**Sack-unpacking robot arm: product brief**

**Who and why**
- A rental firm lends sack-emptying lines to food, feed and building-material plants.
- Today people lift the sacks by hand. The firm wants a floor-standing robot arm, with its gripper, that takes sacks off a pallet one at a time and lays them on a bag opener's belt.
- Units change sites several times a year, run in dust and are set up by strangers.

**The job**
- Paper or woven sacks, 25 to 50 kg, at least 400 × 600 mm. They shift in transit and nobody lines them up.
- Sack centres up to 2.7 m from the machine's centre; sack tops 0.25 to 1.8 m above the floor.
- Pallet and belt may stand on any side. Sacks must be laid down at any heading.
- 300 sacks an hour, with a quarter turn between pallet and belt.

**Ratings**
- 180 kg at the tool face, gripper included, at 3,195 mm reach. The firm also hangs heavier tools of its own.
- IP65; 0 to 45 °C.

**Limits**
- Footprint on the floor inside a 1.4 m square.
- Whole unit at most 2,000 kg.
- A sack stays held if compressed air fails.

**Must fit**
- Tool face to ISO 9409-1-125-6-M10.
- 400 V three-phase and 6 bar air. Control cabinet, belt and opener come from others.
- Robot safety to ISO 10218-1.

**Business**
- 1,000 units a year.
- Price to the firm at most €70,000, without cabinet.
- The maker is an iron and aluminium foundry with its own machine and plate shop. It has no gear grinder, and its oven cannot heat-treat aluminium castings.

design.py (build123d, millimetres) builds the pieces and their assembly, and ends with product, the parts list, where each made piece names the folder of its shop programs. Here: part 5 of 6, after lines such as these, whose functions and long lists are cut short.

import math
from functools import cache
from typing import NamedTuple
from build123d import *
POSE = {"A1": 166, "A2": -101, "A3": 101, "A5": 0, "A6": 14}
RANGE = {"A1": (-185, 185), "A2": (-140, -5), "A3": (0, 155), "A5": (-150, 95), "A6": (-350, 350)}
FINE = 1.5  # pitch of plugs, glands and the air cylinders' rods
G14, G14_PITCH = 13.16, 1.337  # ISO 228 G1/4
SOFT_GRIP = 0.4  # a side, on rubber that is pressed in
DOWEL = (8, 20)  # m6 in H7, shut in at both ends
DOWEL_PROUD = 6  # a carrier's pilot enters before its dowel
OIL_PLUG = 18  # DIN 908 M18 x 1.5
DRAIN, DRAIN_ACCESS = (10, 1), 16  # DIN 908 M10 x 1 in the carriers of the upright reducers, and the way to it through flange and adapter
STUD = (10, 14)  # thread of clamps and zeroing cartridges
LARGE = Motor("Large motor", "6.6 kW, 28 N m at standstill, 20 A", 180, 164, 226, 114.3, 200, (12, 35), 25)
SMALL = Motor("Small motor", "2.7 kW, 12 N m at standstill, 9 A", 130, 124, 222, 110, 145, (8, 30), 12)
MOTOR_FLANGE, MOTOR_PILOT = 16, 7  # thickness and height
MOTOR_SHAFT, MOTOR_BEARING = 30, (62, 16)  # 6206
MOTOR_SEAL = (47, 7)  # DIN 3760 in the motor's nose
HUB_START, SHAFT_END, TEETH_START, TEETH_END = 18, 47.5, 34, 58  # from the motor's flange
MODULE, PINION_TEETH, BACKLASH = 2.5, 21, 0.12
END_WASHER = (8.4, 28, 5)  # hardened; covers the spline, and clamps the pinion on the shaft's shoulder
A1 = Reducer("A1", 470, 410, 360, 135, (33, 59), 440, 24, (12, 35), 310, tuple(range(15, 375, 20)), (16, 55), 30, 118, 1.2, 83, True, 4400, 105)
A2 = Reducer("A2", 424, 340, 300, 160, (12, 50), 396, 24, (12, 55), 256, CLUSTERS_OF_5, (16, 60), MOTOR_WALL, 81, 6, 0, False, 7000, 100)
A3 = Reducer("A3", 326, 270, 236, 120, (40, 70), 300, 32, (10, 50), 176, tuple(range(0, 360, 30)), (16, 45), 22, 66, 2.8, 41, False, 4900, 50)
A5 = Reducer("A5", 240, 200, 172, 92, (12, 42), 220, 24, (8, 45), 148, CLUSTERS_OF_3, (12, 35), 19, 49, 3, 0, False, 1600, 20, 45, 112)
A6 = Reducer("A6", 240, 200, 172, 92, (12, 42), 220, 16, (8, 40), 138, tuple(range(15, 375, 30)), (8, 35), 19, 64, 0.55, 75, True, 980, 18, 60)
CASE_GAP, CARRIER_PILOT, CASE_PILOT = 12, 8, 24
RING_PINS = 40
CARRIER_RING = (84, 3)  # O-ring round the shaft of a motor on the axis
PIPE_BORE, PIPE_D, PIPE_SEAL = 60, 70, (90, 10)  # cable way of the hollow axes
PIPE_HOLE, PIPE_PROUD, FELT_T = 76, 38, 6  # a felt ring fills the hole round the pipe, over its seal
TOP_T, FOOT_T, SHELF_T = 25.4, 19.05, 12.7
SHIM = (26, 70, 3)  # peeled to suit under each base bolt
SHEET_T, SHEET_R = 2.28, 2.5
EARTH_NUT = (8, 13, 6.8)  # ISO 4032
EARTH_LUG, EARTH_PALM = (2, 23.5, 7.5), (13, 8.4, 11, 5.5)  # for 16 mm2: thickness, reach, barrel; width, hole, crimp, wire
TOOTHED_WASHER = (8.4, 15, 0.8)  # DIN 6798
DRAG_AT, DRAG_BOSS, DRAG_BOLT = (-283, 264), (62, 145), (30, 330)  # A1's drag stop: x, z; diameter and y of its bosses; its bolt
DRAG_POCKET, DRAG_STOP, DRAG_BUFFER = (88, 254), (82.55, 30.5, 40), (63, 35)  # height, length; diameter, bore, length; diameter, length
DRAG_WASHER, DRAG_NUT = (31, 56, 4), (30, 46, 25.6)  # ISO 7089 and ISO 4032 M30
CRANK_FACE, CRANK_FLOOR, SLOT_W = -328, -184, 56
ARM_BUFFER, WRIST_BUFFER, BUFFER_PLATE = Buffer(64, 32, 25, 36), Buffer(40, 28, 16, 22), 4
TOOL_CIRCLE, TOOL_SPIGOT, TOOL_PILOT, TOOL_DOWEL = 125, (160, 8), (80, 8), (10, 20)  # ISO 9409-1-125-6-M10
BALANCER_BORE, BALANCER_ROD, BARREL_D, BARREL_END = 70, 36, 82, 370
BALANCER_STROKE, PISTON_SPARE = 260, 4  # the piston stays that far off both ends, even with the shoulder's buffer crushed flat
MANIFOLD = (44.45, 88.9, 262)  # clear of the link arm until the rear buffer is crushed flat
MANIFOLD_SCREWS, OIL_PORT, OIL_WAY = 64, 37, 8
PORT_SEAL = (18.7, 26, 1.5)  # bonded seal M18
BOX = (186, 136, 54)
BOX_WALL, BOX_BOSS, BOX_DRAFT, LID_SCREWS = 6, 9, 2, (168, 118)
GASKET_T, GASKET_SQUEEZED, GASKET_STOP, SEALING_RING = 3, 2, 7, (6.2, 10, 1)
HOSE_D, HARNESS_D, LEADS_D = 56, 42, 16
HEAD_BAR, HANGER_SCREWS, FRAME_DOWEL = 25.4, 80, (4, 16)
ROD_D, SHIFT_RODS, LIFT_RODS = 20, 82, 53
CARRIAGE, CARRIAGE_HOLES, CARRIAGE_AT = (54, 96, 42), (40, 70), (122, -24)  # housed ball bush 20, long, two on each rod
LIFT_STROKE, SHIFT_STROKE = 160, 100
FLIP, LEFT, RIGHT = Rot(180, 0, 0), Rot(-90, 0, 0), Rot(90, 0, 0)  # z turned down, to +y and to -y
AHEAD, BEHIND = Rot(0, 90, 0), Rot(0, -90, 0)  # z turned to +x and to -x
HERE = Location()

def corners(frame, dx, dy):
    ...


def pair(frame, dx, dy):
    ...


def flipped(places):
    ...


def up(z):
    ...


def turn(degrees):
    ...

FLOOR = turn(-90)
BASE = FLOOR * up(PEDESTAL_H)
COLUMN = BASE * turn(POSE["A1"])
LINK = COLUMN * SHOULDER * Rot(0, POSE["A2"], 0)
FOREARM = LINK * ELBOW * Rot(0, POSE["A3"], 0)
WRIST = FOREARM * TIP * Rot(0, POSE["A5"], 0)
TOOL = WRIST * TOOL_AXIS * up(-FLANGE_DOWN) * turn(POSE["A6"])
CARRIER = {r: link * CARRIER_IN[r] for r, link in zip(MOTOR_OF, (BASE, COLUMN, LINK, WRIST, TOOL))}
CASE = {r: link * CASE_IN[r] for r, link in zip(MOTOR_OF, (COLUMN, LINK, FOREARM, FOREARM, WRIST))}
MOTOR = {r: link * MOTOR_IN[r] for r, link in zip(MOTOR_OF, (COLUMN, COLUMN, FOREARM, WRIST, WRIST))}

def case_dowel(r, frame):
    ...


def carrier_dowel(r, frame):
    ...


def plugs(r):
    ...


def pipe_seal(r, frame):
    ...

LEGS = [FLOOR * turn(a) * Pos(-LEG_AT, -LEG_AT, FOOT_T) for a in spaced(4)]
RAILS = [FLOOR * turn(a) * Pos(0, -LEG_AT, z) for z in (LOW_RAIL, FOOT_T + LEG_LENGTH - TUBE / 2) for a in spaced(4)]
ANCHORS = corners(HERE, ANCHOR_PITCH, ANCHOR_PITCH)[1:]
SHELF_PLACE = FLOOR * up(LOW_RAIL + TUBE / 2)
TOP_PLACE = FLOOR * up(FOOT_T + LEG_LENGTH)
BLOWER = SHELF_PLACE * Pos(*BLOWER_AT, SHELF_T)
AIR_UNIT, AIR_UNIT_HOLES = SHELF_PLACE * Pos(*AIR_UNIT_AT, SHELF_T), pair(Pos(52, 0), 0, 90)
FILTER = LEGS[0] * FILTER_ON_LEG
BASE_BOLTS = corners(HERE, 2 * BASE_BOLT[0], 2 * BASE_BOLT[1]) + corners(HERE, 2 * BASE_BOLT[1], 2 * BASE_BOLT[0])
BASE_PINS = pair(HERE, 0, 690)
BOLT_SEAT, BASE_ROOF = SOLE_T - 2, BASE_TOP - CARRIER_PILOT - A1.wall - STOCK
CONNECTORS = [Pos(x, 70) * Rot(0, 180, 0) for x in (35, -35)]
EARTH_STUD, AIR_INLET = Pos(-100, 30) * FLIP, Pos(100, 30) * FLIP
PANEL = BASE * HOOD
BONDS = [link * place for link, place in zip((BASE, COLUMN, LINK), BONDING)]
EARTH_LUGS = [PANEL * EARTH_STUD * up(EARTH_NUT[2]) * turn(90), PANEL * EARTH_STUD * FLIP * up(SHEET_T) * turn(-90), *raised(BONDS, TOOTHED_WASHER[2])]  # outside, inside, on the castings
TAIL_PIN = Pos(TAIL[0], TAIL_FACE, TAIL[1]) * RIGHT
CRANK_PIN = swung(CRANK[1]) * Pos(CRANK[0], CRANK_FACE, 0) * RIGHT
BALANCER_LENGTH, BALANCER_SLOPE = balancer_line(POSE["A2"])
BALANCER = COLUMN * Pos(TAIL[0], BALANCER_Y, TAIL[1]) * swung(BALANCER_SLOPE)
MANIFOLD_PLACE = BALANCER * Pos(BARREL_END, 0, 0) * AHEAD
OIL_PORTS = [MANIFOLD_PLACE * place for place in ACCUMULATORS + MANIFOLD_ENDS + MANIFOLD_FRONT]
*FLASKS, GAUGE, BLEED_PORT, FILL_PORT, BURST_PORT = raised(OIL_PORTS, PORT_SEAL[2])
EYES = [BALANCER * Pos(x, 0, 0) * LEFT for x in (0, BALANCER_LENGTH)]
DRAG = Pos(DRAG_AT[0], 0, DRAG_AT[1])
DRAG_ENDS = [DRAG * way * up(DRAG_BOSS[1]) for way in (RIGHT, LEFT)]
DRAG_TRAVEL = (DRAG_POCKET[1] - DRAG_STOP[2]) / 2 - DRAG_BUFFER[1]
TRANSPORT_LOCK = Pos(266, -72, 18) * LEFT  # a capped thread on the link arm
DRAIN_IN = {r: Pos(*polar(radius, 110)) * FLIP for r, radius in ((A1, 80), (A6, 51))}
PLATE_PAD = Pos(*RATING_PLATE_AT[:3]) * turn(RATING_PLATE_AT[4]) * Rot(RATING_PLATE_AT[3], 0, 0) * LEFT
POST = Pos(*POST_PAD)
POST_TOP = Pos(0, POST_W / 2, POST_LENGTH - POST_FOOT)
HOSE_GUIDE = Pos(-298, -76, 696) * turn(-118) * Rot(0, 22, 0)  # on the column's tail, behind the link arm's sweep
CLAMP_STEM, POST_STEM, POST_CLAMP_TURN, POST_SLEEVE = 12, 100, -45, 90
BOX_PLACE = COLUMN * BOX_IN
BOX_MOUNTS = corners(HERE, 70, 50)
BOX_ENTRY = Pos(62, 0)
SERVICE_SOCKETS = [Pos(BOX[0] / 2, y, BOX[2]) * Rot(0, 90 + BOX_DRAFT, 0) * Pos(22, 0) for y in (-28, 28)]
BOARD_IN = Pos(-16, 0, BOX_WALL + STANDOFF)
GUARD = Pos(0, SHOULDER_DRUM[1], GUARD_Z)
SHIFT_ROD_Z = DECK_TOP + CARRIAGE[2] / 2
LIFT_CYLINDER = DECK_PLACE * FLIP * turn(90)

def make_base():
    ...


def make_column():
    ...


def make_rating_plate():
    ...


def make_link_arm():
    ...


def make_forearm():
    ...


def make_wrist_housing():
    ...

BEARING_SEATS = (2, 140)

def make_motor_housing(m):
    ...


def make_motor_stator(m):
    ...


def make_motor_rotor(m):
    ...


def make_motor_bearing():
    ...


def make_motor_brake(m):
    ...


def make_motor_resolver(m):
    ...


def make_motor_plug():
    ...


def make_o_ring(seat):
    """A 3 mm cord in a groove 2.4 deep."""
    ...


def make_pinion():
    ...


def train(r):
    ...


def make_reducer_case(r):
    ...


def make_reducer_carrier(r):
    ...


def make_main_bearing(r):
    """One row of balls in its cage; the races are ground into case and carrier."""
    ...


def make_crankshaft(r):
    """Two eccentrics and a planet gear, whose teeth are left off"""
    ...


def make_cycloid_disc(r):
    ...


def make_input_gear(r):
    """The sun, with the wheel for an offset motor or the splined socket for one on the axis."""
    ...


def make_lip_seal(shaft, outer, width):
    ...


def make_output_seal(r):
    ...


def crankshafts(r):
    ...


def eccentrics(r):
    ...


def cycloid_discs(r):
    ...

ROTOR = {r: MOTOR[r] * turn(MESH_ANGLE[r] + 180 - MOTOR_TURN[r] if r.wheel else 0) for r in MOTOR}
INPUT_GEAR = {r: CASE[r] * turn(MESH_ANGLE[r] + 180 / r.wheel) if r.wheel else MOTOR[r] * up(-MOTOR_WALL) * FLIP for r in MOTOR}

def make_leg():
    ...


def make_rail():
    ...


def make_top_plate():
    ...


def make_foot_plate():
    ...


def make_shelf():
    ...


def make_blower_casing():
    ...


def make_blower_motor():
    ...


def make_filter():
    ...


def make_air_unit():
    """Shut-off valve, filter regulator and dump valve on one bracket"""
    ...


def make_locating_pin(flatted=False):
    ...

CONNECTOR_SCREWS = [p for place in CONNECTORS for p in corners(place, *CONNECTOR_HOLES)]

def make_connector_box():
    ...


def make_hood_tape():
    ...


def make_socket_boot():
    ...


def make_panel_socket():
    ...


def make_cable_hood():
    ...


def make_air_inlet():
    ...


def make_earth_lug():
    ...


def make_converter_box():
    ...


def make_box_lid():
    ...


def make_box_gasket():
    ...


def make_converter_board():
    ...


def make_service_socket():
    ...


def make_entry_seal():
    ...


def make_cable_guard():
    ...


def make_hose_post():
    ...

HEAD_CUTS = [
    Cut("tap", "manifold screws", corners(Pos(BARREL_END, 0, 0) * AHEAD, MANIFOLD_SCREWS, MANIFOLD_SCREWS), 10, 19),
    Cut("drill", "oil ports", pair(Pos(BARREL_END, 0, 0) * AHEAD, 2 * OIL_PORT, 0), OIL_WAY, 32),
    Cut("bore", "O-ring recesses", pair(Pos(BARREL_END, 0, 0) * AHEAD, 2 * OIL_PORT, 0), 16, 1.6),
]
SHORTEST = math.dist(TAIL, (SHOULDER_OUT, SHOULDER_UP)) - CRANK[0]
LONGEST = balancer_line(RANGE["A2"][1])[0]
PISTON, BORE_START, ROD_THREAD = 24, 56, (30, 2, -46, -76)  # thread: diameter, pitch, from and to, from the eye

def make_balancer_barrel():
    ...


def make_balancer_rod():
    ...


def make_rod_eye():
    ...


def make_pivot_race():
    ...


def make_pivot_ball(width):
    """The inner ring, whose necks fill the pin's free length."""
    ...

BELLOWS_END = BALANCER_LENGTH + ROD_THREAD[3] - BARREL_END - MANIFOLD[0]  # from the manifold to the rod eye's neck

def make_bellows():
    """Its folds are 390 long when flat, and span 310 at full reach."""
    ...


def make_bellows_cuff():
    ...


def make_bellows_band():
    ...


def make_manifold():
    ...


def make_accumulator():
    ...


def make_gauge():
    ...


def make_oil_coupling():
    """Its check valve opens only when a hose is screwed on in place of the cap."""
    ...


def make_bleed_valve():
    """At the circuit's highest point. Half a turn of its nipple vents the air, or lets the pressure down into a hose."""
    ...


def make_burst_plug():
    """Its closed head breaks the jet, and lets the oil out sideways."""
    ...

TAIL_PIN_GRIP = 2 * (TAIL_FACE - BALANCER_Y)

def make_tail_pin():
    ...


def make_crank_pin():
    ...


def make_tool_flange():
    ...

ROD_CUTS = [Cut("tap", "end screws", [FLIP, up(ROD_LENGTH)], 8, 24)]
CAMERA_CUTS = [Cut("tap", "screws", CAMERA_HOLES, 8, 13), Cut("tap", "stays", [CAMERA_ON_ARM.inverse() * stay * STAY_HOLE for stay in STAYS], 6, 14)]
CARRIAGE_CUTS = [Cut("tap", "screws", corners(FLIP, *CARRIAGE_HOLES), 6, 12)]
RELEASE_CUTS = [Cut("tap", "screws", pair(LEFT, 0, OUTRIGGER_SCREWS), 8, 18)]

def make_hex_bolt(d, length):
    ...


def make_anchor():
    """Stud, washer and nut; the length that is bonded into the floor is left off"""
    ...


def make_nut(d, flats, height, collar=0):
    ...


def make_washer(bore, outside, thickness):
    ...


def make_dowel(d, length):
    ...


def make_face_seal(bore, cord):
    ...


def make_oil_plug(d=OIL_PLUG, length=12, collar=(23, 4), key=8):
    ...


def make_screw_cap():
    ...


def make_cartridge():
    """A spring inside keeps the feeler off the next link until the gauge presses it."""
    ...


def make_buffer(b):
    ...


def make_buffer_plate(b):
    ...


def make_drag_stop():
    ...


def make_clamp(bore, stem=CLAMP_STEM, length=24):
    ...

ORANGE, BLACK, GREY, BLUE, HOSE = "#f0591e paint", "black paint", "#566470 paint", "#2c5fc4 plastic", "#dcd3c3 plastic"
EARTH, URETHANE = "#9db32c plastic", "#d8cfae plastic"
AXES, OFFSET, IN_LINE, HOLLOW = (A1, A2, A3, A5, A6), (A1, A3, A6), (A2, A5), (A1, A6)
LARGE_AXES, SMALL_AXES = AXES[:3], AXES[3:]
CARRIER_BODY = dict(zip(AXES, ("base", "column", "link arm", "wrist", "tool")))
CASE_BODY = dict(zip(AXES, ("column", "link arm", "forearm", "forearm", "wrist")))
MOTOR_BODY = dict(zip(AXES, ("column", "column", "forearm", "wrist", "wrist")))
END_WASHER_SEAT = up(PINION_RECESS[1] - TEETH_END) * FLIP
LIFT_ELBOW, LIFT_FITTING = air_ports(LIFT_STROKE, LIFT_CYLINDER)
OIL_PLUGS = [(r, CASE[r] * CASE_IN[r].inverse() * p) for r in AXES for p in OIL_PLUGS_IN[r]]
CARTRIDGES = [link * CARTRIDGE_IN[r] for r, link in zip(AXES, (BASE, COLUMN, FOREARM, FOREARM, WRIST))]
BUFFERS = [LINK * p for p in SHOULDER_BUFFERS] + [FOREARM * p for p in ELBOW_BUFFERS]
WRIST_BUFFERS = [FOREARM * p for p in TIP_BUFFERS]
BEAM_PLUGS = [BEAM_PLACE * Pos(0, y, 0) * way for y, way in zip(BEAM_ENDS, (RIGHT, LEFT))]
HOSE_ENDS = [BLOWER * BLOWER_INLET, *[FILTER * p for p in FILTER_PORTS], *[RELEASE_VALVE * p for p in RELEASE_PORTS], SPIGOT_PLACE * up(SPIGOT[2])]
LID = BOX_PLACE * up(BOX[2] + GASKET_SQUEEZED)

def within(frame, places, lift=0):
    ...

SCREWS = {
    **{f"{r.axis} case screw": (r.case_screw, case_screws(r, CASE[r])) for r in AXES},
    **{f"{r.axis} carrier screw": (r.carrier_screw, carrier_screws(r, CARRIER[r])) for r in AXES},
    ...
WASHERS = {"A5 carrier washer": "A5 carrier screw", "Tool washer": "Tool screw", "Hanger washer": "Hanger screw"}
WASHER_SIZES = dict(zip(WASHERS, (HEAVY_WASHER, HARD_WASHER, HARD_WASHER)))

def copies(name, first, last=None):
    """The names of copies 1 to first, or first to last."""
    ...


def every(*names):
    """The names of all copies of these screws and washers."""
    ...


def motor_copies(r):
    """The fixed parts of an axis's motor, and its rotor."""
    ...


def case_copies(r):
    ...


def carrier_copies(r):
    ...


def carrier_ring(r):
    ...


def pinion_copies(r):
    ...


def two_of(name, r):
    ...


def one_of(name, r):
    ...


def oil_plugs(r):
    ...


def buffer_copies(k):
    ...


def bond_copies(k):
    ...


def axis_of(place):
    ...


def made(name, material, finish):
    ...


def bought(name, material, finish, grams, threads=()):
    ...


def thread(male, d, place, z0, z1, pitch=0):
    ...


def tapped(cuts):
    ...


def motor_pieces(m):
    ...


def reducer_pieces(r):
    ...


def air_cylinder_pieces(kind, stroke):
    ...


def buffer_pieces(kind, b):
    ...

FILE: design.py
def pieces():
    steel, alu, anodised = "mild steel S235", "aluminium 6061-T6", "anodised aluminium"
    stud, port = [thread(True, STUD[0], HERE, 0, -STUD[1])], [thread(True, OIL_PLUG, HERE, 0, -12, FINE)]
    cylinder, blower, connector = f"hydraulic cylinder {BALANCER_BORE}/{BALANCER_ROD} x {BALANCER_STROKE}, pulling, 320 bar, with sealed spherical bearing", "side-channel blower 400 V 7.5 kW, IP65, -350 mbar, with relief valve", "heavy-duty connector 16B with modular inserts, 500 V 40 A"
    rod_end, bellows = "hydraulic rod end 50, M30x2, with sealed PTFE-lined spherical bearing", "rod bellows 40 x 72, 70 to 340 long"
    union = "rotary union with slip ring, IP65, endless: one 8 mm air way, 10 bar; Ethernet, bus and 24 V 5 A"
    d, pitch, tip, shoulder = ROD_THREAD
    return {
        **made("Base", "ductile iron", BLACK),
        **made("Column", "ductile iron", ORANGE),
        **made("Link arm", "ductile iron", ORANGE),
        **made("Forearm", "aluminium A356", ORANGE),  # the oven takes no A356, so this and the next are sized as cast, for a yield of 90 MPa, and A3's peak torque gives 18; the wrist's neck, at 79 under A6's, is still too thin for release
        **made("Wrist housing", "aluminium A356", ORANGE),
        **made("Tool flange", "alloy steel 42CrMo4", "zinc steel"),
        **made("Pinion", "case-hardening steel 16MnCr5", "steel"),
        **made("Manifold", "steel C45", BLACK),
        **made("Drag stop", "steel C45", "zinc steel"),
        **made("Tail pin", "alloy steel 42CrMo4", "blackened steel"),
        **made("Crank pin", "alloy steel 42CrMo4", "blackened steel"),
        **made("Connector box", "steel DC01", BLACK),
        **made("Converter box", "aluminium A356", BLACK),
        **made("Box lid", "steel DC01", BLACK),
        **made("Box gasket", "foam", "black rubber"),
        **made("Converter board", "FR4", "green plastic"),
        **made("Elbow cover", steel, ORANGE),
        **made("Cable guard", steel, BLACK),
        **made("Hose post", alu, anodised),
        **made("Leg", steel, GREY),
        **made("Rail", steel, GREY),
        **made("Top plate", steel, GREY),  # wider than the mill, so left as rolled, and the base is levelled on it by shims
        **made("Foot plate", steel, GREY),
        **made("Shelf", steel, GREY),
        **made("Adapter plate", alu, anodised),
        **made("Head bar", alu, anodised),
        **made("Bush housing", alu, anodised),
        **made("End plate", alu, anodised),
        **made("Upper band", alu, anodised),
        **made("Lower band", alu, anodised),
        **made("Cylinder foot", alu, anodised),
        **made("Drive lug", alu, anodised),
        **made("Deck", alu, anodised),
        **made("Slide plate", alu, anodised),
        **made("Spacer", alu, anodised),
        **made("Outrigger", alu, anodised),
        **made("Camera stay", alu, anodised),
        **made("Vacuum beam", alu, "aluminium"),
        **made("Beam strut", alu, "aluminium"),
        **made("Spigot", alu, "aluminium"),
        **made("Suction head", "aluminium A356", "aluminium"),
        **made("Foam lip", "foam", "dark grey rubber"),
        **motor_pieces(LARGE),
        **motor_pieces(SMALL),
        **{name: entry for r in AXES for name, entry in reducer_pieces(r).items()},
        **air_cylinder_pieces("Lift", LIFT_STROKE),
        **air_cylinder_pieces("Side", SHIFT_STROKE),
        **{name: {"bought": "ISO4762 M{}x{}".format(*size)} for name, (size, _) in SCREWS.items()},
        **{name: {"bought": "ISO2338 {}x{}".format(*DOWEL)} for name in ("Case dowel", "Carrier dowel", "Hanger dowel")},
        **{name: bought(f"hardened washer {bore} x {d} x {t}, 300 HV", "steel", "zinc steel", (d * d - bore * bore) * t / 162) for name, (bore, d, t) in WASHER_SIZES.items()},
        **buffer_pieces("Buffer", ARM_BUFFER),
        **buffer_pieces("Wrist buffer", WRIST_BUFFER),
        "Tool dowel": {"bought": "ISO2338 {}x{}".format(*TOOL_DOWEL)},
        "Frame dowel": {"bought": "ISO2338 {}x{}".format(*FRAME_DOWEL)},
        "Ring buffer": bought("polyurethane ring buffer 63 x 30 x 35, 95 Shore A", "TPU", URETHANE, 100),
        "Drag bolt": bought("hexagon bolt M30 x 330 with plain shank, class 10.9", "steel", "zinc steel", 2050, [thread(True, DRAG_BOLT[0], up(-DRAG_BOLT[1]), 65, 0)]),
        "Drag washer": bought("plain washer 31 x 56 x 4, 300 HV", "steel", "zinc steel", 54),
        "Drag nut": bought("hexagon nut M30, class 10", "steel", "zinc steel", 225, [thread(False, DRAG_NUT[0], HERE, 0, DRAG_NUT[2])]),
        "Base shim": bought("laminated peel shim 26 x 70 x 3, in layers of 0.05", "stainless steel", "steel", 78),
        "Toothed washer": bought("serrated contact washer DIN6798 8.4", "spring steel", "zinc steel", 0.8),
        "Hood tape": bought("self-adhesive closed-cell EPDM foam tape 20 x 4", "foam", "black rubber", 10),
        "Socket boot": bought("potting boot for a 16B socket, filled with polyurethane resin", "TPU", "black rubber", 90),
        "Round pin": bought("round locating pin 20 x 40, press shank 16", "steel", "steel", 75),
        "Flatted pin": bought("diamond locating pin 20 x 40, lands 3 wide, press shank 16", "steel", "steel", 60),
        "Base bolt": {"bought": "ISO4017 M24x60"},
        "Base washer": {"bought": "ISO7089 M24"},
        "Anchor bolt": bought("bonded floor anchor M20 with nut and washer", "steel", "zinc steel", 210),
        "Earth nut": {"bought": "ISO4032 M8"},
        "Earth lug": bought("bare ring terminal 16 mm2, M8", "copper, tinned", "tin", 6),
        "Socket nut": {"bought": "ISO10511 M4"},
        "Clamp nut": {"bought": "ISO4032 M10"},
        "Sealing ring": bought("flat sealing ring DIN7603 6 x 10 x 1", "aluminium", "aluminium", 0.13),
        "Gasket stop": bought("spacer ring 4.3 x 7 x 2", "aluminium", "aluminium", 0.13),
        "Thin nut": {"bought": "ISO4035 M16x1.5"},
        "Pinion washer": bought("hardened shaft-end washer {} x {} x {}, 350 HV".format(*END_WASHER), "steel", "steel", 22),
        "Motor plug": bought("angled M23 plug, keyed, 630 V 30 A", "zinc", "nickel", 110, [thread(False, 23, HERE, 0, 14, 1)]),  # the resolvers' plugs have a signal insert
        "Pipe seal": bought("rotary shaft seal 70 x 90 x 10, type AS, with dust lip", "rubber NBR", "black rubber", 35),
        "Felt ring": bought("greased felt sealing ring 70 x 76 x 6", "felt", "dark grey rubber", 2),
        "Drain plug": bought("magnetic screw plug DIN908 M10x1 with captive seal", "steel", "zinc steel", 8, [thread(True, DRAIN[0], HERE, 0, -8, DRAIN[1])]),
        "Oil plug": bought("magnetic screw plug DIN908 M18x1.5 with captive seal", "steel", "zinc steel", 32, port),
        "Cartridge": bought("zeroing gauge cartridge M10 with sprung feeler and cap", "steel", "white plastic", 50, stud),
        "Rating plate": bought("self-adhesive rating plate 96 x 62", "aluminium", anodised, 13),
        "Screw cap": bought("protective screw cap M10", "PA6", "white plastic", 15, stud),
        "Hose clamp": bought("pipe clamp 58 with stud M10", "steel", "zinc steel", 130, stud),
        "Post clamp": bought("hose holder 58 x 90 on a hexagon stem 100 long, stud M10", "steel", "zinc steel", 950, stud),
        "Harness clamp": bought("conduit clamp 44 with cable grip and stud M10", "steel", BLACK, 110, stud),
        "Lead clamp": bought("lined cable clamp 18 with stud M10", "steel", "zinc steel", 70, stud),
        "Tool clamp": bought("lined pipe clamp 22 on a hexagon stem, stud M10", "steel", "zinc steel", 290, stud),
        "Union stator": bought(union, "aluminium", BLACK, 650),
        "Union rotor": bought(union, "stainless steel", "steel", 450),
        "Hose cuff": bought("soft end cuff of a 50 suction hose", "TPU", HOSE, 28),
        "Hose clip": bought("worm-drive hose clip DIN3017 50-70", "stainless steel", "steel", 26),
        "Grommet": bought("rubber grommet 54 for a 64 hole", "rubber", "black rubber", 17),
        "Entry seal": bought("split sealing grommet 25 with sleeve, for six cables", "rubber", "black rubber", 10),
        "Service socket": bought("circular connector M12 A, panel, with cap", "brass", "nickel", 25, [thread(True, 16, HERE, 0, -9, FINE)]),
        "Panel socket": bought(connector, "aluminium", "grey paint", 220),
        "Cable hood": bought(connector, "aluminium", "light grey paint", 320),
        "Air inlet": bought("push-in bulkhead union 8 mm, M16x1.5", "brass", "nickel", 40, [thread(True, 16, HERE, 0, -16, FINE)]),
        "Balancer barrel": bought(cylinder, "steel", BLACK, 14000, tapped(HEAD_CUTS)),
        "Balancer rod": bought(cylinder, "steel", "chrome", 4000, [thread(True, d, AHEAD, shoulder, tip, pitch)]),
        "Rod eye": bought(rod_end, "steel", BLACK, 1800, [thread(False, d, AHEAD, shoulder, tip + 4, pitch)]),
        **{f"{end} {part}": bought(unit, "bearing steel", "steel", 320) for end, unit in (("Tail", cylinder), ("Crank", rod_end)) for part in ("race", "ball")},
        "Bellows": bought(bellows, "rubber NBR", "black rubber", 70),
        "Bellows cuff": bought(bellows, "rubber NBR", "black rubber", 5),
        "Bellows band": bought("stepless ear clip 46", "stainless steel", "steel", 6),
        "Oil coupling": bought("filling and draining coupling M18x1.5 with check valve and cap, 630 bar", "steel", "zinc steel", 90, port),
        "Bleed valve": bought("hydraulic bleed valve M18x1.5, 400 bar", "steel", "zinc steel", 45, port),
        "Burst plug": bought("burst disc plug M18x1.5, 300 bar", "steel", "zinc steel", 55, port),
        "Port seal": bought("bonded sealing washer M18, steel with NBR lip", "steel", "zinc steel", 3),
        "Stack seal": bought("bonded sealing washer M8, steel with NBR lip", "steel", "zinc steel", 0.7),
        "Accumulator": bought("diaphragm accumulator 0.95 l, 330 bar", "steel", BLACK, 4000, port),
        "Gauge": bought("pressure gauge 40, 0 to 400 bar, back entry", "steel", BLACK, 110, port),
        "Carrier O-ring": {"bought": "ORING {}x{}".format(*CARRIER_RING)},
        "Port O-ring": {"bought": "ORING 12x2"},
        "Head O-ring": {"bought": "ORING 52x3"},
        "Blower casing": bought(blower, "aluminium", "#14213f paint", 26000),
        "Blower motor": bought(blower, "aluminium", "#1d3f8f paint", 46000),
        "Filter": bought("vacuum dust filter with 50 hose tails and bracket", "steel", BLACK, 4500),
        "Guide rod": bought("hardened linear shaft 20 h6 x 358, both ends tapped M8", "hardened shaft steel", "chrome", 865, tapped(ROD_CUTS)),
        "Carriage": bought("housed linear ball bush 20, long", "aluminium", anodised, 500, tapped(CARRIAGE_CUTS)),
        "Ball bush": bought("linear ball bush 20 x 32 x 80, two-flat flange", "bearing steel", "steel", 260),
        "Air fitting": bought("one-way flow control G1/4, 6 mm push-in, throttles the exhaust, with lock nut", "brass", "nickel", 38, [thread(True, G14, HERE, 0, -7, G14_PITCH)]),
        "Elbow fitting": bought("banjo G1/4, 6 mm push-in, with exhaust throttle and pilot-operated check valve", "aluminium", anodised, 75, [thread(True, G14, HERE, 0, -7, G14_PITCH)]),
        "Beam plug": bought("sealing tube plug 76.2 x 50.8", "rubber EPDM", "black rubber", 32),
        "Release valve": bought("air-piloted 3/2 vacuum valve DN40", "aluminium", "aluminium", 1500, tapped(RELEASE_CUTS)),
        "Stroke switch": bought("magnetic cylinder switch with clamp screw, for a T-slot, 24 V, IP65", "PA6", "black plastic", 2),
        "Valve block": bought("valve terminal, 24 V 10 W, IP65: 5/2 valve, two closed-centre 5/3, exhaust-centre 5/3, vacuum switch, four inputs", "aluminium", "aluminium", 1200),
        "Regulator": bought("relieving air regulator with gauge and reverse-flow check, 0.2 to 2 bar", "aluminium", "light grey paint", 260, tapped(RELEASE_CUTS)),
        "Air unit": bought("air service unit, 6 bar: lockable shut-off, filter regulator, two-channel soft-start and dump valve 24 V, IP65", "aluminium", "grey paint", 1500),
        "Camera": bought("3D laser camera, 24 V 60 W, Ethernet, IP65", "aluminium", "#24272b paint", 3900, tapped(CAMERA_CUTS)),
    }


def bodies():
    out = {
        "base": [],
        "drag stop": ["Drag stop-1"],
        "column": [
            "Column-1", "Pipe seal-1", "Tail pin-1", "Hose post-1", "Post clamp-1", "Converter box-1", "Box lid-1", "Box gasket-1", "Converter board-1", "Entry seal-1", *copies("Service socket", 2),
            *copies("Sealing ring", 4), *copies("Gasket stop", 4), *every("Tail pin screw", "Post screw", "Converter box screw", "Board screw", "Lid screw"),
            "Tail ball-1", "Felt ring-1", "Cartridge-2", "Harness clamp-5", "Hose clamp-5", "Rating plate-1", *bond_copies(2),
        ],
        "link arm": [
            "Link arm-1", "Crank pin-1", "Crank ball-1", "Cable guard-1", "Elbow cover-1", "Grommet-1", "Harness clamp-1", "Clamp nut-1", "Screw cap-1", *copies("Hose clamp", 2),
            *buffer_copies(1), *buffer_copies(2), *bond_copies(3), *every("Crank pin screw", "Guard screw", "Cover screw"),
        ],
        "forearm": ["Forearm-1", "Lead clamp-1", *copies("Cartridge", 3, 4), *copies("Hose clamp", 3, 4), *copies("Harness clamp", 2, 3), *[copy for k in range(3, 7) for copy in buffer_copies(k)]],
        "wrist": ["Wrist housing-1", "Pipe seal-2", "Felt ring-2", "Cartridge-5", "Harness clamp-6", "Union stator-1", *every("A5 carrier washer", "Union screw")],
        "tool": [
            "Tool flange-1", "Tool dowel-1", "Adapter plate-1", "Outrigger-1", "Camera-1", "Release valve-1", "Valve block-1", *copies("Cylinder foot", 4), *copies("Air fitting", 4),
            *[copy for name in ("End plate", "Upper band", "Lower band", "Guide rod", "Side cylinder") for copy in copies(name, 2)], *copies("Hose cuff", 4, 5), *copies("Hose clip", 4, 5),
            *every("Tool screw", "Frame screw", "Band screw", "Bracket screw", "Camera screw", "Valve block screw", "Foot screw", "Side cylinder screw"),
            "Tool clamp-1", *copies("Head bar", 2), *copies("Hanger dowel", 2), *copies("Frame dowel", 6), *every("Tool washer", "Hanger screw", "Hanger washer"),
            *copies("Camera stay", 2), *every("Upper stay screw", "Lower stay screw", "Regulator screw"), "Regulator-1", "Union rotor-1", "Drain plug-2", *copies("Stroke switch", 3, 4),
        ],
        "deck": [
            "Deck-1", "Lift cylinder-1", *copies("Stroke switch", 2), "Air fitting-5", "Elbow fitting-1", *[copy for name in ("Bush housing", "Drive lug", "Side piston", "Thin nut") for copy in copies(name, 2)],
            *copies("Carriage", 4), *copies("Ball bush", 4), *every("Lift cylinder screw", "Carriage screw", "Lower bush screw", "Upper bush screw", "Lug screw"),
        ],
        "head": [
            "Slide plate-1", "Lift piston-1", "Thin nut-3", "Vacuum beam-1", "Spigot-1", "Suction head-1", "Head O-ring-1", "Foam lip-1", "Hose cuff-6", "Hose clip-6",
            *copies("Guide rod", 3, 4), *copies("Beam strut", 4), *copies("Spacer", 2), *copies("Beam plug", 2), *copies("Stack seal", 4), *every("Rod screw", "Stack screw"),
        ],
        "balancer": [
            "Balancer barrel-1", "Tail race-1", "Manifold-1", "Bellows-1", "Gauge-1", "Burst plug-1", "Oil coupling-1", "Bleed valve-1",
            *copies("Accumulator", 2), *copies("Port O-ring", 2), *copies("Port seal", 6), *every("Manifold screw"),
        ],
        "balancer rod": ["Balancer rod-1", "Rod eye-1", "Crank race-1", "Bellows cuff-1", "Bellows band-1"],
    }
    for r in AXES:
        fixed, rotor = motor_copies(r)
        out[CASE_BODY[r]] += case_copies(r) + every(f"{r.axis} case screw") + one_of("Case dowel", r) + list(oil_plugs(r))
        out[CARRIER_BODY[r]] += carrier_copies(r) + carrier_ring(r) + every(f"{r.axis} carrier screw") + one_of("Carrier dowel", r)
        out[MOTOR_BODY[r]] += fixed + every(f"{r.axis} motor screw") + two_of("Motor plug", r)
        out[f"{r.axis} rotor"] = [rotor, *pinion_copies(r)]
        out.setdefault(f"{r.axis} sun" if r.wheel else f"{r.axis} rotor", []).append(f"{r.axis} input gear-1")
        out |= {f"{r.axis} crank {k}": [f"{r.axis} crankshaft-{k}"] for k in (1, 2, 3)}
        out |= {f"{r.axis} disc {k}": [f"{r.axis} cycloid disc-{k}"] for k in (1, 2)}
    return out


def joint(name, on, moves, place, span=None, kind="hinge"):
    return {"name": name, "type": kind, "on": on, "moves": moves, "at": list(place.position), "axis": axis_of(place)} | ({"range": list(span)} if span else {})


def joints():
    chain = ("base", "column", "link arm", "forearm", "wrist", "tool")
    out = [joint(r.axis, on, moves, CARRIER[r] * up(train(r).races[0]) * (HERE if r.wheel else FLIP), [end - POSE[r.axis] for end in RANGE[r.axis]]) for r, on, moves in zip(AXES, chain, chain[1:])]
    for r in AXES:
        out.append(joint(f"{r.axis} rotor", MOTOR_BODY[r], f"{r.axis} rotor", MOTOR[r] * up(BEARING_SEATS[0])))
        out += [joint(f"{r.axis} sun", CASE_BODY[r], f"{r.axis} sun", CASE[r] * up(r.height))] * bool(r.wheel)
        out += [joint(f"{r.axis} crank {k}", CARRIER_BODY[r], f"{r.axis} crank {k}", p * up(train(r).plate[0])) for k, p in enumerate(crankshafts(r), 1)]
        out += [joint(f"{r.axis} disc {k}", f"{r.axis} crank 1", f"{r.axis} disc {k}", p) for k, p in enumerate(eccentrics(r), 1)]
    return out + [
        joint("drag stop", "base", "drag stop", BASE * DRAG * LEFT, (-DRAG_TRAVEL, DRAG_TRAVEL), "slide"),
        joint("balancer pivot", "column", "balancer", BALANCER * LEFT),
        joint("balancer stroke", "balancer", "balancer rod", MANIFOLD_PLACE, (SHORTEST - BALANCER_LENGTH - 0.5, LONGEST - BALANCER_LENGTH + 0.5), "slide"),
        joint("shift", "tool", "deck", TOOL * Pos(SHIFT_RODS, CARRIAGE_AT[0], SHIFT_ROD_Z) * RIGHT, (0, SHIFT_STROKE), "slide"),
        joint("lift", "deck", "head", LIFT_CYLINDER, (0, LIFT_STROKE), "slide"),
    ]


def couples():
    """Each crankshaft turns once for every ring pin that passes, and the discs swing on them without turning."""
    out = []
    for r in AXES:
        a, sun = r.axis, f"{r.axis} input gear-1"
        case_way = -1 if r in (A2, A6) else 1  # the case's turn on the carrier, for a turn of the joint
        output = f"{a} reducer {'case' if r in LARGE_AXES else 'carrier'}-1"
        out += [{"follows": f"{a} disc {k}", "drive": a, "ratio": -case_way * RING_PINS, "between": [f"{a} cycloid disc-{k}", output], "unit": True} for k in (1, 2)]
        out += [{"follows": f"{a} crank {k}", "drive": f"{a} disc 1", "ratio": -1, "between": [f"{a} crankshaft-{k}", f"{a} cycloid disc-1"], "unit": True} for k in (1, 2, 3)]
        if r.wheel:
            out.append({"follows": f"{a} sun", "drive": f"{a} crank 1", "ratio": -r.first_stage - 1 / RING_PINS, "between": [sun, f"{a} crankshaft-1"], "unit": True})
            out.append({"follows": f"{a} rotor", "drive": f"{a} sun", "ratio": -r.wheel / PINION_TEETH, "between": [pinion_copies(r)[0], sun]})
        else:
            out.append({"follows": f"{a} rotor", "drive": f"{a} crank 1", "ratio": r.first_stage, "between": [sun, f"{a} crankshaft-1"], "unit": True})
    return out


def joins():
    welds = [[f"Leg-{k}", other, "weld"] for k in range(1, 5) for other in (f"Foot plate-{k}", "Top plate-1", *[f"Rail-{n + level}" for n in (k, (k - 2) % 4 + 1) for level in (0, 4)])]  # MIG fillets
    welds += [["Shelf-1", f"Rail-{k}", "weld"] for k in (1, 3)] + [["Top plate-1", rail, "weld"] for rail in copies("Rail", 5, 8)]
    welds += [[tube, "Vacuum beam-1", "weld"] for tube in ("Spigot-1", *copies("Beam strut", 4))]  # TIG, airtight; the struts' seams are dressed flush
    pressed = [(*one_of("Case dowel", r), case_copies(r)[0]) for r in AXES] + [(*one_of("Carrier dowel", r), "Tool flange-1" if r is A6 else carrier_copies(r)[0]) for r in AXES]
    pressed += [("Tool dowel-1", "Tool flange-1"), ("Round pin-1", "Top plate-1"), ("Flatted pin-1", "Top plate-1"), ("Pipe seal-1", "Column-1"), ("Pipe seal-2", "Wrist housing-1")]
    pressed += [("Felt ring-1", "Column-1"), ("Felt ring-2", "Wrist housing-1"), *[(buffer, "Drag bolt-1") for buffer in copies("Ring buffer", 2)]]
    pressed += zip(copies("Hanger dowel", 2) + copies("Frame dowel", 6), [f"Head bar-{k}" for k in (1, 2, 1, 1, 2, 2)] + ["Outrigger-1"] * 2)
    pressed += [("Bellows cuff-1", "Rod eye-1"), ("Bellows-1", "Manifold-1"), ("Entry seal-1", "Converter box-1"), ("Beam plug-1", "Vacuum beam-1"), ("Beam plug-2", "Vacuum beam-1")]
    pressed += zip(copies("Hose cuff", 6), ("Blower casing-1", "Filter-1", "Filter-1", "Release valve-1", "Release valve-1", "Spigot-1"))
    clamped = [*zip(copies("Hose clip", 6), copies("Hose cuff", 6)), ("Bellows band-1", "Bellows cuff-1"), ("Tool clamp-1", "Union rotor-1")]
    clamped += zip(copies("Stroke switch", 4), ["Lift cylinder-1"] * 2 + ["Side cylinder-2"] * 2)
    glued = [("Foam lip-1", "Suction head-1"), ("Hood tape-1", "Base-1"), ("Rating plate-1", "Column-1"), *zip(copies("Socket boot", 2), copies("Panel socket", 2))]
    glued += [buffer_copies(k)[:2] for k in range(1, 7)]
    return welds + [[a, b, "press"] for a, b in pressed] + [[a, b, "clamp"] for a, b in clamped] + [[a, b, "glue"] for a, b in glued]


def put(names, place=None, travel=60):
    """A step of assembly; the copies come in along z of the place, from above it."""
    return {"put": [names] if isinstance(names, str) else names} | ({} if place is None else {"from": axis_of(place), "travel": travel})


def drive_in(name, first=1, last=None):
    (_, length), places = SCREWS[name]
    return put(copies(name, first, last or len(places)), places[first - 1], length + 20)


def work_in(names, *moves):
    """A step whose way has corners: (place, distance) for each leg, from the seat outward."""
    return {"put": names, "path": [[distance * v for v in axis_of(place)] for place, distance in moves]}


def aside(name, steps, place, travel):
    """A group that is built on the bench and then put in."""
    return [{"group": name, "steps": steps}, put(f"@{name}", place, travel)]


def fit_reducer(r):
    """The reducer goes into the link that holds its case."""
    unit = case_copies(r) + carrier_copies(r) + copies(f"{r.axis} crankshaft", 3) + copies(f"{r.axis} cycloid disc", 2) + [f"{r.axis} input gear-1"]
    seal = [put(f"Pipe seal-{HOLLOW.index(r) + 1}", CASE[r] * FLIP, 160)] if r.hollow else []
    dowelled = aside(f"{r.axis} reducer", [put(unit), put(one_of("Case dowel", r), CASE[r]), *[put(name, CASE[r] * FLIP) for name in one_of("Carrier dowel", r) * (r is not A6) + carrier_ring(r)]], CASE[r] * FLIP, 260)
    plugged = [put(name, place, 20) for name, place in oil_plugs(r).items()]
    if r.hollow:
        plugged += [put(f"Drain plug-{HOLLOW.index(r) + 1}", CARRIER[r] * DRAIN_IN[r], 20), put(f"Felt ring-{HOLLOW.index(r) + 1}", CASE[r], 45)]
    return [*seal, *dowelled, drive_in(f"{r.axis} case screw"), *plugged]


def fit_motor(r):
    fixed, rotor = motor_copies(r)
    steps = [put([*fixed, rotor]), *[put(name, MOTOR[r] * FLIP) for name in pinion_copies(r)]]
    return [*aside(f"{r.axis} motor", steps, MOTOR[r], 480), put(every(f"{r.axis} motor screw"), MOTOR[r], 480), put(two_of("Motor plug", r), plugs(r)[0], 16)]


def fit_buffers(*numbers):
    seats = BUFFERS + WRIST_BUFFERS
    return [step for k in numbers for step in (put(buffer_copies(k)[:2], seats[k - 1], 20), drive_in("Buffer screw", 2 * k - 1, 2 * k))]


def fit_bond(k):
    return [put(name, BONDS[k - 1], 30) for name in bond_copies(k)]


def fit_cartridge(r):
    return put(one_of("Cartridge", r), CARTRIDGES[AXES.index(r)])


def on_washers(name):
    screw = drive_in(WASHERS[name])
    return [screw | {"put": every(name)}, screw]


def fit_hose(k):
    return [put(f"{name}-{k}", HOSE_ENDS[k - 1], 40) for name in ("Hose cuff", "Hose clip")]


def pedestal_steps():
    return [
        put(copies("Foot plate", 4)),
        put(copies("Leg", 4), HERE),
        *[put(rail, HERE, 1000) for rail in copies("Rail", 4)],
        put("Shelf-1", HERE, 900),
        *[put(rail, HERE, 200) for rail in copies("Rail", 5, 8)],
        put("Top plate-1", HERE),
        put(copies("Anchor bolt", 12), HERE, 140),
        put(["Round pin-1", "Flatted pin-1", *copies("Base shim", 8)], HERE),
        put(["Blower casing-1", "Blower motor-1"], FLOOR * BEHIND, 900),
        work_in(copies("Blower screw", 2), (HERE, 30), (FLOOR * LEFT, 500)),
        work_in(copies("Blower screw", 3, 4), (HERE, 30), (FLOOR * RIGHT, 500)),
        put("Air unit-1", FLOOR * LEFT, 300),
        work_in(every("Air unit screw"), (HERE, 200), (FLOOR * LEFT, 400)),
        put("Filter-1", FLOOR * BEHIND),
        drive_in("Filter screw"),
        *[step for k in (1, 2, 3) for step in fit_hose(k)],
    ]


def arm_steps():
    left, right = COLUMN * LEFT, COLUMN * RIGHT
    base = [
        put("Base-1"),
        fit_cartridge(A1),
        put("Harness clamp-4", FLIP),
        *fit_bond(1),
        put(["Drag stop-1", *copies("Ring buffer", 2)], BASE * AHEAD, 100),
        put("Drag washer-1", BASE * RIGHT),
        put("Drag bolt-1", BASE * RIGHT, DRAG_BOLT[1] + 20),
        *[put(name, BASE * LEFT) for name in ("Drag washer-2", "Drag nut-1")],
    ]
    link = [put("Link arm-1"), *fit_reducer(A2), put("Screw cap-1", left), *fit_buffers(1, 2), *fit_bond(3)]
    forearm = [put("Forearm-1"), *fit_reducer(A3), *fit_reducer(A5), fit_cartridge(A3), fit_cartridge(A5), *fit_buffers(3, 4, 5, 6), put("Lead clamp-1", FOREARM)]
    flange = aside("flange", [put("Tool flange-1"), put("Carrier dowel-5", TOOL), put("Tool dowel-1", TOOL * FLIP)], TOOL * FLIP, 60)
    wrist = [put("Wrist housing-1"), *fit_reducer(A6), *flange, drive_in("A6 carrier screw"), fit_cartridge(A6), put("Harness clamp-6", WRIST)]
    wrist += [put(["Union stator-1", "Union rotor-1"], WRIST, 300), drive_in("Union screw"), *fit_motor(A6)]
    balancer = [
        put(["Balancer barrel-1", "Balancer rod-1", "Tail race-1", "Tail ball-1"]),
        put(copies("Port O-ring", 2), MANIFOLD_PLACE),
        put("Manifold-1", MANIFOLD_PLACE, 220),
        drive_in("Manifold screw"),
        *[put(seal, port, 20) for seal, port in zip(copies("Port seal", 6), OIL_PORTS)],
        put(copies("Accumulator", 2), MANIFOLD_PLACE * FLIP, 20),
        put("Bleed valve-1", BLEED_PORT),
        put(["Oil coupling-1", "Burst plug-1"], FILL_PORT),
        put("Gauge-1", GAUGE),
        put(["Bellows-1", "Bellows cuff-1"], MANIFOLD_PLACE, 160),
        put("Bellows band-1", MANIFOLD_PLACE),
        put(["Rod eye-1", "Crank race-1", "Crank ball-1"], MANIFOLD_PLACE),
    ]
    connectors = [
        put("Connector box-1"),
        *[put([f"Panel socket-{k}", f"Cable hood-{k}"], PANEL * FLIP) for k in (1, 2)],
        drive_in("Socket screw"),
        put([*copies("Socket nut", 8), "Earth lug-2"], PANEL),
        put(copies("Socket boot", 2), PANEL),
        drive_in("Earth screw"),
        *[put(name, PANEL * FLIP) for name in ("Earth nut-1", "Earth lug-1", "Earth nut-2", "Air inlet-1")],
        put("Thin nut-4", PANEL),
    ]
    return [
        put("Column-1"),
        *fit_reducer(A1),
        fit_cartridge(A2),
        put("Harness clamp-5", HERE),
        *fit_bond(2),
        *aside("base", base, FLIP, 200),
        drive_in("A1 carrier screw"),
        *aside("link arm", link, right, 400),
        drive_in("A2 carrier screw"),
        *aside("forearm", forearm, left, 200),
        drive_in("A3 carrier screw"),
        *aside("wrist", wrist, left, 300),
        *on_washers("A5 carrier washer"),
        *[step for r in AXES[:4] for step in fit_motor(r)],
        {"group": "balancer", "steps": balancer},
        work_in(["@balancer"], (MANIFOLD_PLACE * FLIP, 180), (right, 300)),
        put(["Tail pin-1", "Crank pin-1"], right, 200),
        put("Tail pin screw-1", left, 300),
        drive_in("Crank pin screw"),
        put("Cable guard-1", right, 200),
        drive_in("Guard screw"),
        work_in(["Harness clamp-1"], (LINK, 30), (right, 300)),
        work_in(["Clamp nut-1"], (LINK * FLIP, 13), (right, 200)),
        *aside("cover", [put("Elbow cover-1"), put("Grommet-1", right)], right, 80),
        drive_in("Cover screw"),
        put(copies("Hose clamp", 4) + copies("Harness clamp", 2, 3), right),
        put("Hose post-1", left),
        drive_in("Post screw"),
        put("Post clamp-1", HERE),
        put("Hose clamp-5", COLUMN * HOSE_GUIDE),
        put("Rating plate-1", COLUMN * PLATE_PAD),
        put("Converter box-1", BOX_PLACE),
        put(copies("Sealing ring", 4), BOX_PLACE),
        drive_in("Converter box screw"),
        put("Entry seal-1", BOX_PLACE),
        put(copies("Service socket", 2), BOX_PLACE * SERVICE_SOCKETS[0]),
        put("Converter board-1", BOX_PLACE),
        drive_in("Board screw"),
        put("Box gasket-1", BOX_PLACE),
        put(copies("Gasket stop", 4), BOX_PLACE),
        put("Box lid-1", BOX_PLACE),
        drive_in("Lid screw"),
        put("Hood tape-1", BASE * BEHIND),
        *aside("connectors", connectors, BASE * BEHIND, 80),
        drive_in("Connector box screw", 1, 2),
        drive_in("Connector box screw", 3, 4),
    ]


def bolting_steps():
    sides = zip((AHEAD, BEHIND, LEFT, RIGHT), ((1, 4), (2, 3), (5, 6), (7, 8)))
    return [work_in([f"{name}-{k}" for k in two], (HERE, 70), (BASE * side, 500)) for side, two in sides for name in ("Base washer", "Base bolt")]


def gripper_steps():
    """The gripper is built and tried on the bench, and hung under the adapter plate as one."""
    down, left, right = TOOL * FLIP, TOOL * LEFT, TOOL * RIGHT
    deck = [
        put("Deck-1"),
        put(["Lift cylinder-1", "Lift piston-1"], TOOL, 90),
        drive_in("Lift cylinder screw"),
        put(["Elbow fitting-1", *copies("Stroke switch", 2)], LIFT_FITTING),
        put(copies("Carriage", 4) + copies("Bush housing", 2), TOOL),
        drive_in("Carriage screw"),
        put(copies("Ball bush", 2), down, 90),
        drive_in("Lower bush screw"),
        put(copies("Ball bush", 3, 4), TOOL, 90),
        drive_in("Upper bush screw"),
        put("Air fitting-5", LIFT_FITTING),
        put(copies("Guide rod", 2), left, 380),
        *aside("slide", [put("Slide plate-1"), put(copies("Guide rod", 3, 4), TOOL), drive_in("Rod screw")], down, 380),
        put("Thin nut-3", down),
    ]
    head = [
        put("Vacuum beam-1"),
        put(["Spigot-1", *copies("Beam strut", 4)], TOOL),
        *[put(f"Beam plug-{k}", p) for k, p in enumerate(BEAM_PLUGS, 1)],
        *aside("cup", [put("Suction head-1"), put("Head O-ring-1", TOOL), put("Foam lip-1", down)], down, 40),
        put(copies("Spacer", 2), TOOL),
    ]

    def end(k):
        dowels = [put(f"Head bar-{k}"), put(f"Hanger dowel-{k}", TOOL), put(copies("Frame dowel", 2 * k - 1, 2 * k), (left, right)[k - 1])]
        return [*dowels, put(f"End plate-{k}", (left, right)[k - 1]), drive_in("Frame screw", 6 * k - 5, 6 * k - 2)]

    def side(k):
        steps = [put([f"Side cylinder-{k}", f"Side piston-{k}"]), put(copies("Air fitting", 2 * k - 1, 2 * k), TOOL)]
        for n, way in ((2 * k - 1, right), (2 * k, left)):
            steps += [put(f"Cylinder foot-{n}", way, 90), drive_in("Side cylinder screw", 4 * n - 3, 4 * n)]
        outward = TOOL * (AHEAD, BEHIND)[k - 1]
        return aside(f"side {k}", [*steps, put(f"Lower band-{k}", outward * FLIP), drive_in("Foot screw", 4 * k - 3, 4 * k)], outward, 100)

    outrigger = aside("outrigger", [put("Outrigger-1"), put(copies("Frame dowel", 5, 6), right)], left, 40)
    gripper = [
        *end(1),
        *outrigger,
        drive_in("Bracket screw", 1, 2),
        *aside("deck", [*deck, *aside("head", head, down, 60), put(copies("Stack seal", 4), down), drive_in("Stack screw")], right, 60),
        drive_in("Frame screw", 5, 6),
        *aside("valve end", [*end(2), put(["Release valve-1", "Regulator-1"], right), drive_in("Bracket screw", 3, 4), drive_in("Regulator screw")], right, 60),
        drive_in("Frame screw", 11, 12),
        put("Upper band-1", TOOL * AHEAD),
        *aside("clamp band", [put("Upper band-2"), put("Tool clamp-1", TOOL * AHEAD)], TOOL * BEHIND, 160),
        *side(1),
        *side(2),
        drive_in("Band screw", 1, 8),
        drive_in("Band screw", 9, 16),
        put(copies("Drive lug", 2), right),
        drive_in("Lug screw"),
        put(copies("Thin nut", 2), right),
        put(["Valve block-1", *copies("Stroke switch", 3, 4)], TOOL * BEHIND),
        drive_in("Valve block screw"),
        put("Camera-1", TOOL * AHEAD),
        drive_in("Camera screw"),
        put(copies("Camera stay", 2), TOOL * BEHIND),
        drive_in("Upper stay screw"),
        drive_in("Lower stay screw"),
        *[step for k in (4, 5, 6) for step in fit_hose(k)],
    ]
    hung = [work_in(every(name), (down, 180), (TOOL * AHEAD, 250)) for name in ("Hanger washer", "Hanger screw")]
    return [put("Adapter plate-1", down), *on_washers("Tool washer"), *aside("gripper", gripper, down, 100), *hung]


def reach(seconds, a1=0, a2=0, a3=0, a6=0, lift=0, shift=0):
    return {"move": {"A1": a1, "A2": a2, "A3": a3, "A5": -a2 - a3, "A6": a6, "lift": lift, "shift": shift}, "seconds": seconds}


# Rated and peak N m, degrees a second: the motor through its gearing at 85%, or 76% on the wrist, or the reducer if that bears less
RATINGS = {A1: (4400, 11000, 137), A2: (5700, 14000, 111), A3: (4900, 12000, 119), A5: (1100, 3000, 225), A6: (750, 1900, 321)}

if __name__ == "__main__":
    assembly = Compound(children=[
        *[leg * up(-FOOT_T) * make_foot_plate() for leg in LEGS],  # Foot plate
        *[leg * turn(180 * (k > 0)) * make_leg() for k, leg in enumerate(LEGS)],  # Leg
        *[place * make_rail() for place in RAILS],  # Rail
        SHELF_PLACE * make_shelf(),  # Shelf-1
        TOP_PLACE * make_top_plate(),  # Top plate-1
        *[leg * place * make_anchor() for leg in LEGS for place in ANCHORS],  # Anchor bolt
        BLOWER * make_blower_casing(),  # Blower casing-1
        BLOWER * make_blower_motor(),  # Blower motor-1
        AIR_UNIT * make_air_unit(),  # Air unit-1
        FILTER * make_filter(),  # Filter-1
        TOP_PLACE * BASE_PINS[0] * make_locating_pin(),  # Round pin-1
        TOP_PLACE * BASE_PINS[1] * make_locating_pin(flatted=True),  # Flatted pin-1

        *[place * make_washer(*SHIM) for place in within(TOP_PLACE, BASE_BOLTS, TOP_T)],  # Base shim
        BASE * make_base(),  # Base-1
        BASE * DRAG * LEFT * make_drag_stop(),  # Drag stop-1
        *[BASE * DRAG * way * up(-DRAG_POCKET[1] / 2) * make_washer(DRAG_BOLT[0] - SOFT_GRIP, *DRAG_BUFFER) for way in (LEFT, RIGHT)],  # Ring buffer
        *[BASE * end * make_washer(*DRAG_WASHER) for end in DRAG_ENDS],  # Drag washer
        BASE * DRAG_ENDS[0] * up(DRAG_WASHER[2]) * make_hex_bolt(*DRAG_BOLT),  # Drag bolt-1
        BASE * DRAG_ENDS[1] * up(DRAG_WASHER[2]) * make_nut(*DRAG_NUT),  # Drag nut-1
        BASE * make_hood_tape(),  # Hood tape-1
        *[place * make_washer(25, 44, 4) for place in within(BASE, BASE_BOLTS, BOLT_SEAT)],  # Base washer
        *[place * make_hex_bolt(24, 60) for place in within(BASE, BASE_BOLTS, BOLT_SEAT + 4)],  # Base bolt
        PANEL * make_connector_box(),  # Connector box-1
        *[PANEL * place * make_panel_socket() for place in CONNECTORS],  # Panel socket
        *[PANEL * place * make_cable_hood() for place in CONNECTORS],  # Cable hood
        *[PANEL * place * make_socket_boot() for place in CONNECTORS],  # Socket boot
        PANEL * AIR_INLET * make_air_inlet(),  # Air inlet-1
        *[place * make_nut(4, 7, 3.2, 1.8) for place in within(PANEL, flipped(CONNECTOR_SCREWS), SHEET_T)],  # Socket nut
        *[PANEL * EARTH_STUD * up(z) * make_nut(*EARTH_NUT) for z in (0, EARTH_NUT[2] + EARTH_LUG[0])],  # Earth nut
        *[place * make_earth_lug() for place in EARTH_LUGS],  # Earth lug
        *[place * make_washer(*TOOTHED_WASHER) for place in BONDS],  # Toothed washer
        COLUMN * make_column(),  # Column-1
        COLUMN * PLATE_PAD * make_rating_plate(),  # Rating plate-1
        LINK * make_link_arm(),  # Link arm-1
        FOREARM * make_forearm(),  # Forearm-1
        WRIST * make_wrist_housing(),  # Wrist housing-1
        TOOL * make_tool_flange(),  # Tool flange-1
        CASE[A1] * make_reducer_case(A1),  # A1 reducer case-1
        CARRIER[A1] * make_reducer_carrier(A1),  # A1 reducer carrier-1
        *[CARRIER[A1] * up(z) * make_main_bearing(A1) for z in train(A1).races],  # A1 main bearing
        *[place * make_crankshaft(A1) for place in crankshafts(A1)],  # A1 crankshaft
        *[place * make_cycloid_disc(A1) for place in cycloid_discs(A1)],  # A1 cycloid disc
        INPUT_GEAR[A1] * make_input_gear(A1),  # A1 input gear-1
        CASE[A1] * up(CASE_GAP) * make_output_seal(A1),  # A1 output seal-1
        CASE[A1] * up(A1.flange[1] + 8) * make_o_ring(A1.body_d),  # A1 case O-ring-1
        CASE[A2] * make_reducer_case(A2),  # A2 reducer case-1
        CARRIER[A2] * make_reducer_carrier(A2),  # A2 reducer carrier-1
        *[CARRIER[A2] * up(z) * make_main_bearing(A2) for z in train(A2).races],  # A2 main bearing
        *[place * make_crankshaft(A2) for place in crankshafts(A2)],  # A2 crankshaft
        *[place * make_cycloid_disc(A2) for place in cycloid_discs(A2)],  # A2 cycloid disc
        INPUT_GEAR[A2] * make_input_gear(A2),  # A2 input gear-1
        CASE[A2] * up(CASE_GAP) * make_output_seal(A2),  # A2 output seal-1
        CASE[A2] * up(A2.flange[1] + 8) * make_o_ring(A2.body_d),  # A2 case O-ring-1
        CASE[A3] * make_reducer_case(A3),  # A3 reducer case-1
        CARRIER[A3] * make_reducer_carrier(A3),  # A3 reducer carrier-1
        *[CARRIER[A3] * up(z) * make_main_bearing(A3) for z in train(A3).races],  # A3 main bearing
        *[place * make_crankshaft(A3) for place in crankshafts(A3)],  # A3 crankshaft
        *[place * make_cycloid_disc(A3) for place in cycloid_discs(A3)],  # A3 cycloid disc
        INPUT_GEAR[A3] * make_input_gear(A3),  # A3 input gear-1
        CASE[A3] * up(CASE_GAP) * make_output_seal(A3),  # A3 output seal-1
        CASE[A3] * up(A3.flange[1] + 8) * make_o_ring(A3.body_d),  # A3 case O-ring-1
        CASE[A5] * make_reducer_case(A5),  # A5 reducer case-1
        CARRIER[A5] * make_reducer_carrier(A5),  # A5 reducer carrier-1
        *[CARRIER[A5] * up(z) * make_main_bearing(A5) for z in train(A5).races],  # A5 main bearing
        *[place * make_crankshaft(A5) for place in crankshafts(A5)],  # A5 crankshaft
        *[place * make_cycloid_disc(A5) for place in cycloid_discs(A5)],  # A5 cycloid disc
        INPUT_GEAR[A5] * make_input_gear(A5),  # A5 input gear-1
        CASE[A5] * up(CASE_GAP) * make_output_seal(A5),  # A5 output seal-1
        CASE[A5] * up(A5.flange[1] + 8) * make_o_ring(A5.body_d),  # A5 case O-ring-1
        CASE[A6] * make_reducer_case(A6),  # A6 reducer case-1
        CARRIER[A6] * make_reducer_carrier(A6),  # A6 reducer carrier-1
        *[CARRIER[A6] * up(z) * make_main_bearing(A6) for z in train(A6).races],  # A6 main bearing
        *[place * make_crankshaft(A6) for place in crankshafts(A6)],  # A6 crankshaft
        *[place * make_cycloid_disc(A6) for place in cycloid_discs(A6)],  # A6 cycloid disc
        INPUT_GEAR[A6] * make_input_gear(A6),  # A6 input gear-1
        CASE[A6] * up(CASE_GAP) * make_output_seal(A6),  # A6 output seal-1
        CASE[A6] * up(A6.flange[1] + 8) * make_o_ring(A6.body_d),  # A6 case O-ring-1
        *[MOTOR[r] * make_motor_housing(LARGE) for r in LARGE_AXES],  # Large motor housing
        *[MOTOR[r] * make_motor_stator(LARGE) for r in LARGE_AXES],  # Large motor stator
        *[MOTOR[r] * make_motor_brake(LARGE) for r in LARGE_AXES],  # Large motor brake
        *[MOTOR[r] * make_motor_resolver(LARGE) for r in LARGE_AXES],  # Large motor resolver
        *[ROTOR[r] * make_motor_rotor(LARGE) for r in LARGE_AXES],  # Large motor rotor
        *[MOTOR[r] * up(z) * make_motor_bearing() for r in LARGE_AXES for z in BEARING_SEATS],  # Large motor bearing
        *[MOTOR[r] * up(-MOTOR_PILOT / 2) * make_o_ring(LARGE.pilot) for r in LARGE_AXES],  # Large motor O-ring
        *[MOTOR[r] * FLIP * make_lip_seal(MOTOR_SHAFT, *MOTOR_SEAL) for r in LARGE_AXES],  # Large motor shaft seal
        *[MOTOR[r] * make_motor_housing(SMALL) for r in SMALL_AXES],  # Small motor housing
        *[MOTOR[r] * make_motor_stator(SMALL) for r in SMALL_AXES],  # Small motor stator
        *[MOTOR[r] * make_motor_brake(SMALL) for r in SMALL_AXES],  # Small motor brake
        *[MOTOR[r] * make_motor_resolver(SMALL) for r in SMALL_AXES],  # Small motor resolver
        *[ROTOR[r] * make_motor_rotor(SMALL) for r in SMALL_AXES],  # Small motor rotor
        *[MOTOR[r] * up(z) * make_motor_bearing() for r in SMALL_AXES for z in BEARING_SEATS],  # Small motor bearing
        *[MOTOR[r] * up(-MOTOR_PILOT / 2) * make_o_ring(SMALL.pilot) for r in SMALL_AXES],  # Small motor O-ring
        *[MOTOR[r] * FLIP * make_lip_seal(MOTOR_SHAFT, *MOTOR_SEAL) for r in SMALL_AXES],  # Small motor shaft seal
        *[ROTOR[r] * up(-TEETH_END) * make_pinion() for r in OFFSET],  # Pinion
        *[ROTOR[r] * END_WASHER_SEAT * make_washer(*END_WASHER) for r in OFFSET],  # Pinion washer
        *[place * make_motor_plug() for r in AXES for place in plugs(r)],  # Motor plug
        *[pipe_seal(r, CASE[r]) * up(PIPE_SEAL[1]) * FLIP * make_lip_seal(PIPE_D, *PIPE_SEAL) for r in HOLLOW],  # Pipe seal
        *[pipe_seal(r, CASE[r]) * up(PIPE_SEAL[1] + 1) * make_washer(PIPE_D, PIPE_HOLE + 2 * SOFT_GRIP, FELT_T) for r in HOLLOW],  # Felt ring
        *[CARRIER[r] * up(1.2) * make_face_seal(*CARRIER_RING) for r in IN_LINE],  # Carrier O-ring
        *[case_dowel(r, CASE[r]) * up(-DOWEL[1] / 2) * make_dowel(*DOWEL) for r in AXES],  # Case dowel
        *[carrier_dowel(r, CARRIER[r]) * up(DOWEL_PROUD - DOWEL[1] if r is A6 else -DOWEL_PROUD) * make_dowel(*DOWEL) for r in AXES],  # Carrier dowel
        *[place * make_oil_plug() for _, place in OIL_PLUGS],  # Oil plug
        *[CARRIER[r] * DRAIN_IN[r] * make_oil_plug(DRAIN[0], 8, (14, 3), 5) for r in HOLLOW],  # Drain plug
        *[place * make_cartridge() for place in CARTRIDGES],  # Cartridge
        LINK * TRANSPORT_LOCK * make_screw_cap(),  # Screw cap-1
        *[place * make_buffer(ARM_BUFFER) for place in BUFFERS],  # Buffer
        *[place * make_buffer_plate(ARM_BUFFER) for place in BUFFERS],  # Buffer plate
        *[place * make_buffer(WRIST_BUFFER) for place in WRIST_BUFFERS],  # Wrist buffer
        *[place * make_buffer_plate(WRIST_BUFFER) for place in WRIST_BUFFERS],  # Wrist buffer plate
        BALANCER * make_balancer_barrel(),  # Balancer barrel-1
        EYES[0] * make_pivot_race(),  # Tail race-1
        EYES[0] * make_pivot_ball(TAIL_PIN_GRIP - 0.2),  # Tail ball-1
        EYES[1] * make_pivot_race(),  # Crank race-1
        EYES[1] * make_pivot_ball(SLOT_W - 2),  # Crank ball-1
        BALANCER * Pos(BALANCER_LENGTH, 0, 0) * make_balancer_rod(),  # Balancer rod-1
        BALANCER * Pos(BALANCER_LENGTH, 0, 0) * make_rod_eye(),  # Rod eye-1
        MANIFOLD_PLACE * make_manifold(),  # Manifold-1
        *[place * make_face_seal(12, 2) for place in pair(MANIFOLD_PLACE * up(-0.8), 2 * OIL_PORT, 0)],  # Port O-ring
        *[place * make_washer(*PORT_SEAL) for place in OIL_PORTS],  # Port seal
        *[place * make_accumulator() for place in FLASKS],  # Accumulator
        GAUGE * make_gauge(),  # Gauge-1
        FILL_PORT * make_oil_coupling(),  # Oil coupling-1
        BLEED_PORT * make_bleed_valve(),  # Bleed valve-1
        BURST_PORT * make_burst_plug(),  # Burst plug-1
        MANIFOLD_PLACE * up(MANIFOLD[0]) * make_bellows(),  # Bellows-1
        MANIFOLD_PLACE * up(MANIFOLD[0] + BELLOWS_END) * make_bellows_cuff(),  # Bellows cuff-1
        MANIFOLD_PLACE * up(MANIFOLD[0] + BELLOWS_END) * make_bellows_band(),  # Bellows band-1
        COLUMN * TAIL_PIN * make_tail_pin(),  # Tail pin-1
        LINK * CRANK_PIN * make_crank_pin(),  # Crank pin-1
        BOX_PLACE * make_converter_box(),  # Converter box-1
        BOX_PLACE * BOARD_IN * make_converter_board(),  # Converter board-1
        BOX_PLACE * BOX_ENTRY * make_entry_seal(),  # Entry seal-1
        *[BOX_PLACE * place * make_service_socket() for place in SERVICE_SOCKETS],  # Service socket
        BOX_PLACE * up(BOX[2]) * make_box_gasket(),  # Box gasket-1
        *[place * make_washer(*SEALING_RING) for place in within(BOX_PLACE, BOX_MOUNTS, BOX_WALL)],  # Sealing ring
        *[place * make_washer(4.3, GASKET_STOP, GASKET_SQUEEZED) for place in corners(BOX_PLACE * up(BOX[2]), *LID_SCREWS)],  # Gasket stop
        LID * make_box_lid(),  # Box lid-1
        COLUMN * POST * make_hose_post(),  # Hose post-1
        COLUMN * POST * POST_TOP * turn(POST_CLAMP_TURN) * make_clamp(HOSE_D, POST_STEM, POST_SLEEVE),  # Post clamp-1
        LINK * GUARD * make_cable_guard(),  # Cable guard-1
